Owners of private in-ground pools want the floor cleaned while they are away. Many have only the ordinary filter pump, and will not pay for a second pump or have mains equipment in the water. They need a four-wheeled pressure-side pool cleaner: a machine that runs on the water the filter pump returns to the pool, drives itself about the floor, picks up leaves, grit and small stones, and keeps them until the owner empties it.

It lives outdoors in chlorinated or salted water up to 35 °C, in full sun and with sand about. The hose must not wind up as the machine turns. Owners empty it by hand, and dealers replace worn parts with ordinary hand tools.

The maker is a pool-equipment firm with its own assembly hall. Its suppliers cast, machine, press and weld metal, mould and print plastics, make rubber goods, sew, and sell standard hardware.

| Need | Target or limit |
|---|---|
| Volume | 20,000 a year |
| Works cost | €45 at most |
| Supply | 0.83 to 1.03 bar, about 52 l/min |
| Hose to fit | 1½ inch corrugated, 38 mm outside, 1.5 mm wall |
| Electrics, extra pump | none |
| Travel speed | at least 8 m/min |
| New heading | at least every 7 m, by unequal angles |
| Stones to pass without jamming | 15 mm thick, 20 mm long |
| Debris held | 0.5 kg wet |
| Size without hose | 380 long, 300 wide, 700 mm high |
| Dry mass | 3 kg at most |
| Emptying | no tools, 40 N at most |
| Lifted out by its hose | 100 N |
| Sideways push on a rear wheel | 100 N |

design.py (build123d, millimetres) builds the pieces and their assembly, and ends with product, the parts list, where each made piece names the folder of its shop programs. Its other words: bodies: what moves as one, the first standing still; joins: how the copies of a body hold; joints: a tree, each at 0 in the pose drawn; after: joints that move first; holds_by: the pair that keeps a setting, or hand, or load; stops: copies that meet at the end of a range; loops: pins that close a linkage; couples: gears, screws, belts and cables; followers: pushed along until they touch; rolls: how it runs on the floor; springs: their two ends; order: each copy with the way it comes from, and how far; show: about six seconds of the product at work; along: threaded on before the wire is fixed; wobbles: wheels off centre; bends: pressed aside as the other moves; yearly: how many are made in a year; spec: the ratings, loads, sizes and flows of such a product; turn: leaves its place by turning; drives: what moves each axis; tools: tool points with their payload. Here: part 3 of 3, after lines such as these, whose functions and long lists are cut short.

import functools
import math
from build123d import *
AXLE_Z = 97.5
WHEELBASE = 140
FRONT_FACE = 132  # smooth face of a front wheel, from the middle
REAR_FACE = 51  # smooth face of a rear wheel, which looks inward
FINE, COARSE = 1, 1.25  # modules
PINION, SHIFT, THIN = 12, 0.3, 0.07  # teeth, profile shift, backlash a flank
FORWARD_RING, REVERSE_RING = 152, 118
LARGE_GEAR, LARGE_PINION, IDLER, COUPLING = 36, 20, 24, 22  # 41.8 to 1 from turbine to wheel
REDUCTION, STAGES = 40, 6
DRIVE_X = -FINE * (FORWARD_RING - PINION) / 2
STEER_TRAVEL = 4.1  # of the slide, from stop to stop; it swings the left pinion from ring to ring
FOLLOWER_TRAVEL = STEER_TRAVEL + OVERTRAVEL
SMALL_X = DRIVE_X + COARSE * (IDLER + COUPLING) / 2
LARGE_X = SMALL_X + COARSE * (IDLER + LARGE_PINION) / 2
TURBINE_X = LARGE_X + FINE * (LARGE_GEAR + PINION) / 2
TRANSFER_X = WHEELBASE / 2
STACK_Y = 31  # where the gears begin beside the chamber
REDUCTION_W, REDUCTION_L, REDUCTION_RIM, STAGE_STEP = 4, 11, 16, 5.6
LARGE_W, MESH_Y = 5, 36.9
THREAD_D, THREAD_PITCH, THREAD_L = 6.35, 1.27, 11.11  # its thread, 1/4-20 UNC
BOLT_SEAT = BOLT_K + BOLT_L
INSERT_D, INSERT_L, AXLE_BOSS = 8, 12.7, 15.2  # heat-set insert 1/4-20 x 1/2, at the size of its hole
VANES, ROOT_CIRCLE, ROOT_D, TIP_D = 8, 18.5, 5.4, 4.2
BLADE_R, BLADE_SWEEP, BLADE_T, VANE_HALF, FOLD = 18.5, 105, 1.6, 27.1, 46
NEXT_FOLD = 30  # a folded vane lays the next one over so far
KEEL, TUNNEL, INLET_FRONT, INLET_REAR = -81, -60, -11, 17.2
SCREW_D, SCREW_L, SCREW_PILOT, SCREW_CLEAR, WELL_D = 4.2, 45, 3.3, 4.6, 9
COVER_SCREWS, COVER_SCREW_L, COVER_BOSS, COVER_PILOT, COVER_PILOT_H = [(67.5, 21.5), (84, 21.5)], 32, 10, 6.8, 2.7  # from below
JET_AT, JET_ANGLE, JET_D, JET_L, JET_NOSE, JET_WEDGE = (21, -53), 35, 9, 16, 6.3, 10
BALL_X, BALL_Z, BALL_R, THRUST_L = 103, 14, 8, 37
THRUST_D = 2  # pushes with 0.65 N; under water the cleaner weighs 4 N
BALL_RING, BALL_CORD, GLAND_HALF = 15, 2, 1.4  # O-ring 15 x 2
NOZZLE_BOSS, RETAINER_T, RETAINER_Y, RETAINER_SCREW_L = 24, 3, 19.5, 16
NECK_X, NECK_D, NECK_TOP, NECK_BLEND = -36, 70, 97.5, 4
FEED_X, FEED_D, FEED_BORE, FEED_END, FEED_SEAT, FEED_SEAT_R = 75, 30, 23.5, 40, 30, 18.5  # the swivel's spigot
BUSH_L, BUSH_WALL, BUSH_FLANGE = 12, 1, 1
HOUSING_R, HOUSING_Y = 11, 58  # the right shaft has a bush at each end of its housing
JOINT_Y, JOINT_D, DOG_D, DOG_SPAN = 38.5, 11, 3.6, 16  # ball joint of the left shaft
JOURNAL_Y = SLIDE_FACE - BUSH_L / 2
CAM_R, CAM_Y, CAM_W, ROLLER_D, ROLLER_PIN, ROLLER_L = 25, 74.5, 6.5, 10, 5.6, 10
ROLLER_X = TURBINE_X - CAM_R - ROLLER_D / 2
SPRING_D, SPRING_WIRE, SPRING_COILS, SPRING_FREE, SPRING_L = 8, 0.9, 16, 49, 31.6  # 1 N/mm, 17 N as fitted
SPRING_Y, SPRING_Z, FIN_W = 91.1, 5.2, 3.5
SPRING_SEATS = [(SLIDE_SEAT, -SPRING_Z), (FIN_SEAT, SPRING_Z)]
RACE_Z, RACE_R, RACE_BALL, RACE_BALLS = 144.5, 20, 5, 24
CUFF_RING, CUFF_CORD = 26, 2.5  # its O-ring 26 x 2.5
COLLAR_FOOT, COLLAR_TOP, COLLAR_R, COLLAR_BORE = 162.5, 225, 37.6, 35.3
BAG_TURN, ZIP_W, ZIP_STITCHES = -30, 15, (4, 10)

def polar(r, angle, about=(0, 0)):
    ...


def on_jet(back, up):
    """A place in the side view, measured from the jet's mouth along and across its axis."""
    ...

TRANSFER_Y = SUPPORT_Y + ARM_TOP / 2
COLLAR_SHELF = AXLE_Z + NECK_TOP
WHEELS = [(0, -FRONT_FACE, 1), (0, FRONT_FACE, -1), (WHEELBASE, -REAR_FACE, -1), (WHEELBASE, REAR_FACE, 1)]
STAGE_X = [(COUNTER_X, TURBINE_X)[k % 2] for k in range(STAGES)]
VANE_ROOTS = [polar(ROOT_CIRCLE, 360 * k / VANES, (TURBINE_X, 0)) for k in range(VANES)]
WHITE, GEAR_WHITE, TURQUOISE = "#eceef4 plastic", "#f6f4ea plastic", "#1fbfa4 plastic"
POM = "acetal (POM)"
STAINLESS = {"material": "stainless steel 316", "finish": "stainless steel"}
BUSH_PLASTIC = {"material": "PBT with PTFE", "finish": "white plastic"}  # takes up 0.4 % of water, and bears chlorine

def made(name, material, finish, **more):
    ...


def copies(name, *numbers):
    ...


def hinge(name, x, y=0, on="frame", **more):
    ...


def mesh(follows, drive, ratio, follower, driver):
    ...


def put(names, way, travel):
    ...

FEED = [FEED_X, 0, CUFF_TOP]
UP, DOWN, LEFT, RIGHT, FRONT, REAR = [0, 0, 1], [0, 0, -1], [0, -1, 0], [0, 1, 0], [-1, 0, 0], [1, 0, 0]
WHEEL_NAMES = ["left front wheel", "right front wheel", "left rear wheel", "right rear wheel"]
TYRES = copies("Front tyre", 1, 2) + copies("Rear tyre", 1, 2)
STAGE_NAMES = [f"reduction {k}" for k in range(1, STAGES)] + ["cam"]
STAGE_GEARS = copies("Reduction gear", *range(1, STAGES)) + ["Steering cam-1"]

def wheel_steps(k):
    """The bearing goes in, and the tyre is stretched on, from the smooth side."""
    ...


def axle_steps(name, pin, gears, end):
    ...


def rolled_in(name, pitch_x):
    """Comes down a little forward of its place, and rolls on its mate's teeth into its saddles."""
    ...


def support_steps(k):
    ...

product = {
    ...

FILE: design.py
    "pieces": {
        **{name: piece for group in [
            *(made(name, "ASA", WHITE) for name in (
                "Lower body", "Shroud", "Rear support", "Wheel", "Partition", "Feed cover", "Jet nozzle", "Nozzle retainer", "Swivel stem",
                "Swivel ring", "Swivel sleeve", "Bag collar", "Bag ring")),
            made("Feed gasket", "rubber EPDM", "black rubber"),
            *(made(name, POM, GEAR_WHITE) for name in (
                "Thrust nozzle", "Turbine hub", "Vane", "Large drive gear", "Small drive gear", "Coupling gear", "Right drive shaft",
                "Transfer shaft", "Reduction gear", "Steering cam", "Steering slide", "Cam follower", "Cam roller")),
            made("Wheel bearing", POM, WHITE), made("Left drive shaft", POM, "grey plastic"), made("Hose cuff", "HDPE", WHITE),
            *(made(name, "TPU", TURQUOISE) for name in ("Front tyre", "Rear tyre")),  # a polyether grade, which bears water
            *(made(name, "stainless steel 316", "stainless steel") for name in ("Turbine shaft", "Gear pin")),
            made("Slide spring", "stainless steel 304", "stainless steel"),
            *(made(name, "fabric", "#dde3e9 fabric") for name in ("Left bag panel", "Right bag panel", "Sock")),  # polyester mesh
        ] for name, piece in group.items()},
        "Shroud screw": {"bought": f"TAPPING {SCREW_D}x{SCREW_L}", **STAINLESS},
        "Cover screw": {"bought": f"TAPPING {SCREW_D}x{COVER_SCREW_L}", **STAINLESS},
        "Retainer screw": {"bought": f"TAPPING {SCREW_D}x{RETAINER_SCREW_L}", **STAINLESS},
        "Wheel bolt": {"bought": "stainless shoulder screw 5/16 x 5/8, 1/4-20, with nylon locking patch", **STAINLESS, "grams": 12,
                       "threads": [{"male": True, "d": THREAD_D, "pitch": THREAD_PITCH, "from": [0, 0, 0], "to": [0, 0, -THREAD_L]}]},
        "Insert": {"bought": "knurled stainless heat-set insert 1/4-20 x 1/2", **STAINLESS, "grams": 2.3,
                   "threads": [{"male": False, "d": THREAD_D, "pitch": THREAD_PITCH, "from": [0, 0, 0], "to": [0, 0, -INSERT_L]}]},
        "Bush": {"bought": "flanged plain bush 15 x 17 x 12, flange 23, plastic, for use under water", **BUSH_PLASTIC, "grams": 1.15},
        "Drive bush": {"bought": "flanged plain bush 12 x 14 x 12, flange 20, plastic, for use under water", **BUSH_PLASTIC, "grams": 0.95},
        "Nozzle seal": {"bought": f"ORING {BALL_RING}x{BALL_CORD}", "material": "rubber EPDM"},
        "Swivel seal": {"bought": "step-cut PTFE sealing ring 22 x 25 x 4", "material": "PTFE", "finish": "white plastic", "grams": 1},
        "Cuff seal": {"bought": f"ORING {CUFF_RING}x{CUFF_CORD}", "material": "rubber EPDM"},
        "Swivel ball": {"bought": "glass bearing ball 5", "material": "glass", "finish": "clear", "grams": 0.16},
        "Hose": {"bought": "corrugated pool pressure hose 38 mm, wall 1.5, 3 bar, first 0.55 m of a 1.8 m section", "material": "LDPE",
                 "finish": "#e2e4e6 plastic", "grams": 118},
        "Seam tape": {"bought": "polyester seam tape, 20 mm", "material": "fabric", "finish": "#dde3e9 fabric", "grams": 1.5},
        "Zipper": {"bought": "nylon coil zipper, 310 mm", "material": "fabric", "finish": "#eef0f4 fabric", "grams": 6},
    },
    "bodies": {
        "frame": ["Lower body-1"],
        "turbine": ["Turbine hub-1"],
        **{f"vane {k}": [f"Vane-{k}"] for k in range(1, VANES + 1)},
        "large gear": ["Large drive gear-1"], "small gear": ["Small drive gear-1"],
        "right shaft": ["Right drive shaft-1", "Coupling gear-1"], "left shaft": ["Left drive shaft-1"],
        **{name: [f"Wheel-{k + 1}", f"Wheel bearing-{k + 1}", TYRES[k]] for k, name in enumerate(WHEEL_NAMES)},
        "left transfer": ["Transfer shaft-1"], "right transfer": ["Transfer shaft-2"],
        **{name: [copy] for name, copy in zip(STAGE_NAMES, STAGE_GEARS)},
        "slide": ["Steering slide-1", "Bush-5"], "follower": ["Cam follower-1"], "roller": ["Cam roller-1"],
        "swivel": ["Swivel sleeve-1", "Swivel ring-1", "Hose cuff-1", "Cuff seal-1", "Hose-1"],
        "nozzle": ["Thrust nozzle-1"],
    },
    "joins": [
        *([copy, "Lower body-1", "glue"] for copy in ("Rear support-1", "Rear support-2", "Jet nozzle-1", "Partition-1")),
        ["Jet nozzle-1", "Partition-1", "glue"],  # all glue is solvent cement for ASA
        *([f"Wheel bearing-{k + 1}", f"Wheel-{k + 1}", "press"] for k in range(4)),
        *([TYRES[k], f"Wheel-{k + 1}", "press"] for k in range(4)),  # stretched on, and held by its lips and the rim's ribs
        # the inserts are melted in, and hold by their knurls
        *([f"Insert-{k + 1}", host, "press"] for k, host in enumerate(["Lower body-1", "Lower body-1", "Rear support-1", "Rear support-2"])),
        # the bushes are sold oversize and drawn at their nominal size; a wheel, a gear, a collar or the shroud stands before each flange
        *([f"Bush-{k + 1}", f"Rear support-{k // 2 + 1}", "press"] for k in range(4)),
        ["Bush-5", "Steering slide-1", "press"], *([copy, "Lower body-1", "press"] for copy in copies("Drive bush", 1, 2)),
        ["Right drive shaft-1", "Coupling gear-1", "press"],  # tight over the last 4 mm of its taper; the front wheel shuts the shaft in as well
        ["Cuff seal-1", "Hose cuff-1", "press"],  # stretched on
        ["Swivel ring-1", "Swivel sleeve-1", "glue"], ["Swivel stem-1", "Feed cover-1", "glue"], ["Hose cuff-1", "Swivel sleeve-1", "snap"],
        ["Hose-1", "Hose cuff-1", "weld"],  # spin welded
        ["Bag collar-1", "Shroud-1", "snap"], ["Bag ring-1", "Sock-1", "glue"], ["Sock-1", "Bag collar-1", "glue"],
        ["Left bag panel-1", "Sock-1", "sew"], ["Right bag panel-1", "Sock-1", "sew"], ["Left bag panel-1", "Right bag panel-1", "sew"],
        *([copy, panel, "sew"] for copy in ("Zipper-1", "Seam tape-1") for panel in ("Left bag panel-1", "Right bag panel-1")),
    ],
    "joints": [
        hinge("turbine", TURBINE_X),
        *({"name": f"vane {k + 1}", "type": "hinge", "on": "turbine", "moves": f"vane {k + 1}", "at": [x, 0, AXLE_Z + z], "axis": LEFT,
           "range": [0, FOLD], "after": {f"vane {(k + 1) % VANES + 1}": NEXT_FOLD}, "holds_by": "load"} for k, (x, z) in enumerate(VANE_ROOTS)),
        hinge("large gear", LARGE_X, MESH_Y), hinge("small gear", SMALL_X, MESH_Y), hinge("right shaft", DRIVE_X, HOUSING_Y),
        *(hinge(name, x, y + way * BOLT_SEAT / 2) for name, (x, y, way) in zip(WHEEL_NAMES, WHEELS)),
        hinge("left transfer", TRANSFER_X, -TRANSFER_Y), hinge("right transfer", TRANSFER_X, TRANSFER_Y),
        *(hinge(name, x, -STACK_Y - k * STAGE_STEP) for k, (name, x) in enumerate(zip(STAGE_NAMES, STAGE_X))),
        {"name": "slide", "type": "slide", "on": "frame", "moves": "slide", "at": [DRIVE_X, -JOURNAL_Y, AXLE_Z], "axis": [1, 0, 0],
         "range": [0, STEER_TRAVEL]},
        {"name": "follower", "type": "slide", "on": "frame", "moves": "follower", "at": [ROLLER_X, -SPRING_Y, AXLE_Z], "axis": [1, 0, 0],
         "range": [0, FOLLOWER_TRAVEL]},
        hinge("roller", ROLLER_X, -CAM_Y, "follower"),
        {"name": "left shaft", "type": "ball", "on": "right shaft", "moves": "left shaft", "at": [DRIVE_X, JOINT_Y, AXLE_Z], "axis": RIGHT,
         "range": {"tilt": [-2.5, 2.5], "lean": [-2.5, 2.5], "turn": [0, 0]}},
        {"name": "swivel", "type": "hinge", "on": "frame", "moves": "swivel", "at": [FEED_X, 0, RACE_Z], "axis": UP},
        {"name": "nozzle", "type": "ball", "on": "frame", "moves": "nozzle", "at": [BALL_X, 0, AXLE_Z + BALL_Z], "axis": [1, 0, 0],
         "range": [-20, 20], "holds_by": ["Nozzle seal-1", "Thrust nozzle-1"]},
    ],
    "loops": [{"between": ["slide", "left shaft"], "type": "slot", "along": RIGHT, "axis": UP, "at": [DRIVE_X, -JOURNAL_Y, AXLE_Z]}],
    "stops": [{"joint": "slide", "at": end, "between": ["Steering slide-1", "Lower body-1"]} for end in (0, STEER_TRAVEL)],
    "couples": [  # as on a straight run; with the slide back, the left pinion turns its wheels the other way, at 12 to 118
        mesh("large gear", "turbine", -PINION / LARGE_GEAR, "Large drive gear-1", "Turbine hub-1"),
        mesh("small gear", "large gear", -LARGE_PINION / IDLER, "Small drive gear-1", "Large drive gear-1"),
        mesh("right shaft", "small gear", -IDLER / COUPLING, "Coupling gear-1", "Small drive gear-1"),
        mesh("right front wheel", "right shaft", PINION / FORWARD_RING, "Wheel-2", "Right drive shaft-1"),
        mesh("left front wheel", "right shaft", PINION / FORWARD_RING, "Wheel-1", "Left drive shaft-1"),
        *(couple for k, side in enumerate(("left", "right")) for couple in (
            mesh(f"{side} transfer", f"{side} front wheel", FORWARD_RING / PINION, f"Transfer shaft-{k + 1}", f"Wheel-{k + 1}"),
            mesh(f"{side} rear wheel", f"{side} transfer", PINION / FORWARD_RING, f"Wheel-{k + 3}", f"Transfer shaft-{k + 1}"))),
        *(mesh(STAGE_NAMES[k], (["turbine"] + STAGE_NAMES)[k], -PINION / REDUCTION, STAGE_GEARS[k], (["Turbine hub-1"] + STAGE_GEARS)[k])
          for k in range(STAGES)),
    ],
    "followers": [{"joint": "follower", "between": ["Cam roller-1", "Steering cam-1"], "toward": 1},
                  {"joint": "slide", "between": ["Steering slide-1", "Cam follower-1"], "toward": -1}],

    "springs": [{"copy": f"Slide spring-{k + 1}", "from": [body, [x, -SPRING_Y, AXLE_Z + z]], "to": ["follower", [x + SPRING_L, -SPRING_Y, AXLE_Z + z]]}
                for k, (body, (x, z)) in enumerate(zip(("slide", "frame"), SPRING_SEATS))],
    # the bag lies against the hose and gives way to it as it swivels
    "bends": [[cloth, "Hose-1"] for cloth in ("Left bag panel-1", "Right bag panel-1", "Sock-1", "Zipper-1")],
    "rolls": {"along": [-1, 0, 0], "wheels": [list(pair) for pair in zip(WHEEL_NAMES[:2], TYRES)], "driven_by": "right front wheel", "wobbles": True},
    # stalled, the jet's 13 N at a radius of 37 put 270 N on a pinion: 44 MPa in its teeth and 31 in the ring's, were one tooth to bear all
    "drives": [{"joint": "turbine", "by": ["Lower body-1", "Turbine hub-1"], "rated": 0.1, "peak": 0.49, "speed": 660 * 6}],
    "tools": [{"on": "Bag collar-1", "at": [NECK_X, 0, COLLAR_TOP], "payload_kg": 0.5}],  # the debris, which lies in the bag
    "order": [
        {"put": ["Lower body-1"]}, put("Insert-1", LEFT, 20), put(["Insert-2", "Drive bush-1"], RIGHT, 20),
        {"put": ["Drive bush-2"], "path": [[0, -BUSH_L, 0], [0, 0, 40]]}, put("Jet nozzle-1", UP, 100), put("Partition-1", UP, 90),
        # gears go on their axle first, which is then laid in its open seats; the counter stack turns the rotor's gears as it comes into mesh
        {"group": "rotor", "steps": [{"put": ["Turbine shaft-1"]}, put("Turbine hub-1", LEFT, 140), put(copies("Vane", *range(1, VANES + 1)), LEFT, 70),
                                     *(put(copy, LEFT, 70) for copy in STAGE_GEARS[1::2])]},
        put("@rotor", UP, 80), axle_steps("counter stack", "Gear pin-3", STAGE_GEARS[::2], LEFT), put("@counter stack", UP, 50),
        axle_steps("large axle", "Gear pin-2", ["Large drive gear-1"], RIGHT), rolled_in("large axle", TURBINE_X - FINE * PINION / 2),
        axle_steps("small axle", "Gear pin-1", ["Small drive gear-1"], RIGHT), rolled_in("small axle", LARGE_X - COARSE * LARGE_PINION / 2),
        {"put": ["Coupling gear-1"], "path": [[0, -2.5, 0], [-2.7, 0, 0], [0, 0, 50]]},
        put("Right drive shaft-1", RIGHT, 90), put("Left drive shaft-1", LEFT, 160),  # the gear is backed from above while the hexagon goes home
        # the springs lie in the follower's channels; they are pressed against the slide's seat until the follower drops in before its rear wall
        {"group": "steering", "steps": [{"put": ["Cam follower-1"]}, put(copies("Slide spring", 1, 2), LEFT, 20), put("Steering slide-1", LEFT, 20),
                                        put("Bush-5", LEFT, 20), put("Cam roller-1", RIGHT, 20)]},
        put("@steering", LEFT, 65),  # with a notch of the cam turned to the roller
        # a rear wheel comes off again: the front one and the transfer shaft first, then its bolt with an L key, then away to the rear
        support_steps(0), {"put": ["@rear end 1"], "path": [[0, -4, 0], [70, 0, 0]]}, put("Transfer shaft-1", LEFT, 60),
        support_steps(1), {"put": ["@rear end 2"], "path": [[0, 4, 0], [70, 0, 0]]}, put("Transfer shaft-2", RIGHT, 60),
        {"group": "feed", "steps": [
            {"put": ["Feed cover-1"]},
            {"group": "nozzle", "steps": [{"put": ["Thrust nozzle-1"]}, put("Nozzle seal-1", FRONT, 20)]}, put("@nozzle", REAR, 30),
            put("Nozzle retainer-1", REAR, 50), put(copies("Retainer screw", 1, 2), REAR, 30),
            {"group": "swivel", "steps": [{"put": ["Swivel stem-1"]}, put("Swivel sleeve-1", UP, 25),
                                          *(put(copies("Swivel ball", *range(first, RACE_BALLS + 1, 2)), DOWN, 25) for first in (1, 2)),
                                          put("Swivel ring-1", DOWN, 25), put("Swivel seal-1", DOWN, 20)]},
            put("@swivel", UP, 30)]},
        put("Feed gasket-1", UP, 20), put("@feed", UP, 60), put(copies("Cover screw", 1, 2, 3, 4), DOWN, 100),
        {"put": ["Shroud-1"], "path": [[0, 0, 7], [-14, 0, 21], [0, 0, 80]]},  # its tail goes under the swivel; it comes off with all wheels on
        put(copies("Shroud screw", 1, 2, 3, 4), UP, 80),
        wheel_steps(0), put("@left front wheel", LEFT, 30), put("Wheel bolt-1", LEFT, 40),
        wheel_steps(1), put("@right front wheel", RIGHT, 30), put("Wheel bolt-2", RIGHT, 40),
        {"group": "hose", "steps": [{"put": ["Hose cuff-1"]}, put("Cuff seal-1", DOWN, 15), put("Hose-1", UP, 20)]}, put("@hose", UP, 40),
        {"group": "bag", "steps": [  # the cloth is sewn first and cemented in as one bag
            {"put": ["Bag collar-1"]}, put("Sock-1", UP, 40), put("Bag ring-1", UP, 250), put("Left bag panel-1", [*polar(1, BAG_TURN - 90), 0], 50),
            put("Seam tape-1", [*polar(1, BAG_TURN + 90), 0], 50), put("Right bag panel-1", [*polar(1, BAG_TURN + 90), 0], 50),
            put("Zipper-1", [*polar(1, BAG_TURN), 0], 30)]},
        put("@bag", UP, 45),
    ],
    "show": [{"move": {"turbine": 15120, "swivel": 35, "nozzle.tilt": 10}, "seconds": 3.9, "steady": True},
             {"move": {"turbine": 17640, "swivel": 10, "vane 1": FOLD, "vane 2": NEXT_FOLD}, "seconds": 2.6, "steady": True}],
    "spec": {
        "size": [None, 2 * FRONT_FACE, None], "grams": 2400,
        "flows": [
            {"of": "water", "bar": 1.03, "in": FEED, "out": [on_jet(1, 0)[0], 0, AXLE_Z + on_jet(1, 0)[1]], "bore": JET_D - 1},
            {"of": "water", "bar": 1.03, "in": FEED, "out": [BALL_X + THRUST_L - 1, 0, AXLE_Z + BALL_Z], "bore": THRUST_D - 0.5},
            {"of": "water", "bar": 0.01, "in": [3, 0, AXLE_Z + TUNNEL + 3], "out": [NECK_X, 0, COLLAR_SHELF], "bore": 16}],  # with the debris
        "loads": [{"on": "Hose cuff-1", "newtons": 100, "way": UP, "at": FEED},  # lifted out by its hose, full of water
                  {"on": "Wheel-3", "newtons": 100, "way": RIGHT, "at": [WHEELBASE, -REAR_FACE, AXLE_Z]},  # a hand's push on a rear wheel
                  {"in": "Swivel sleeve-1", "bar": 1.03}],
    },
}
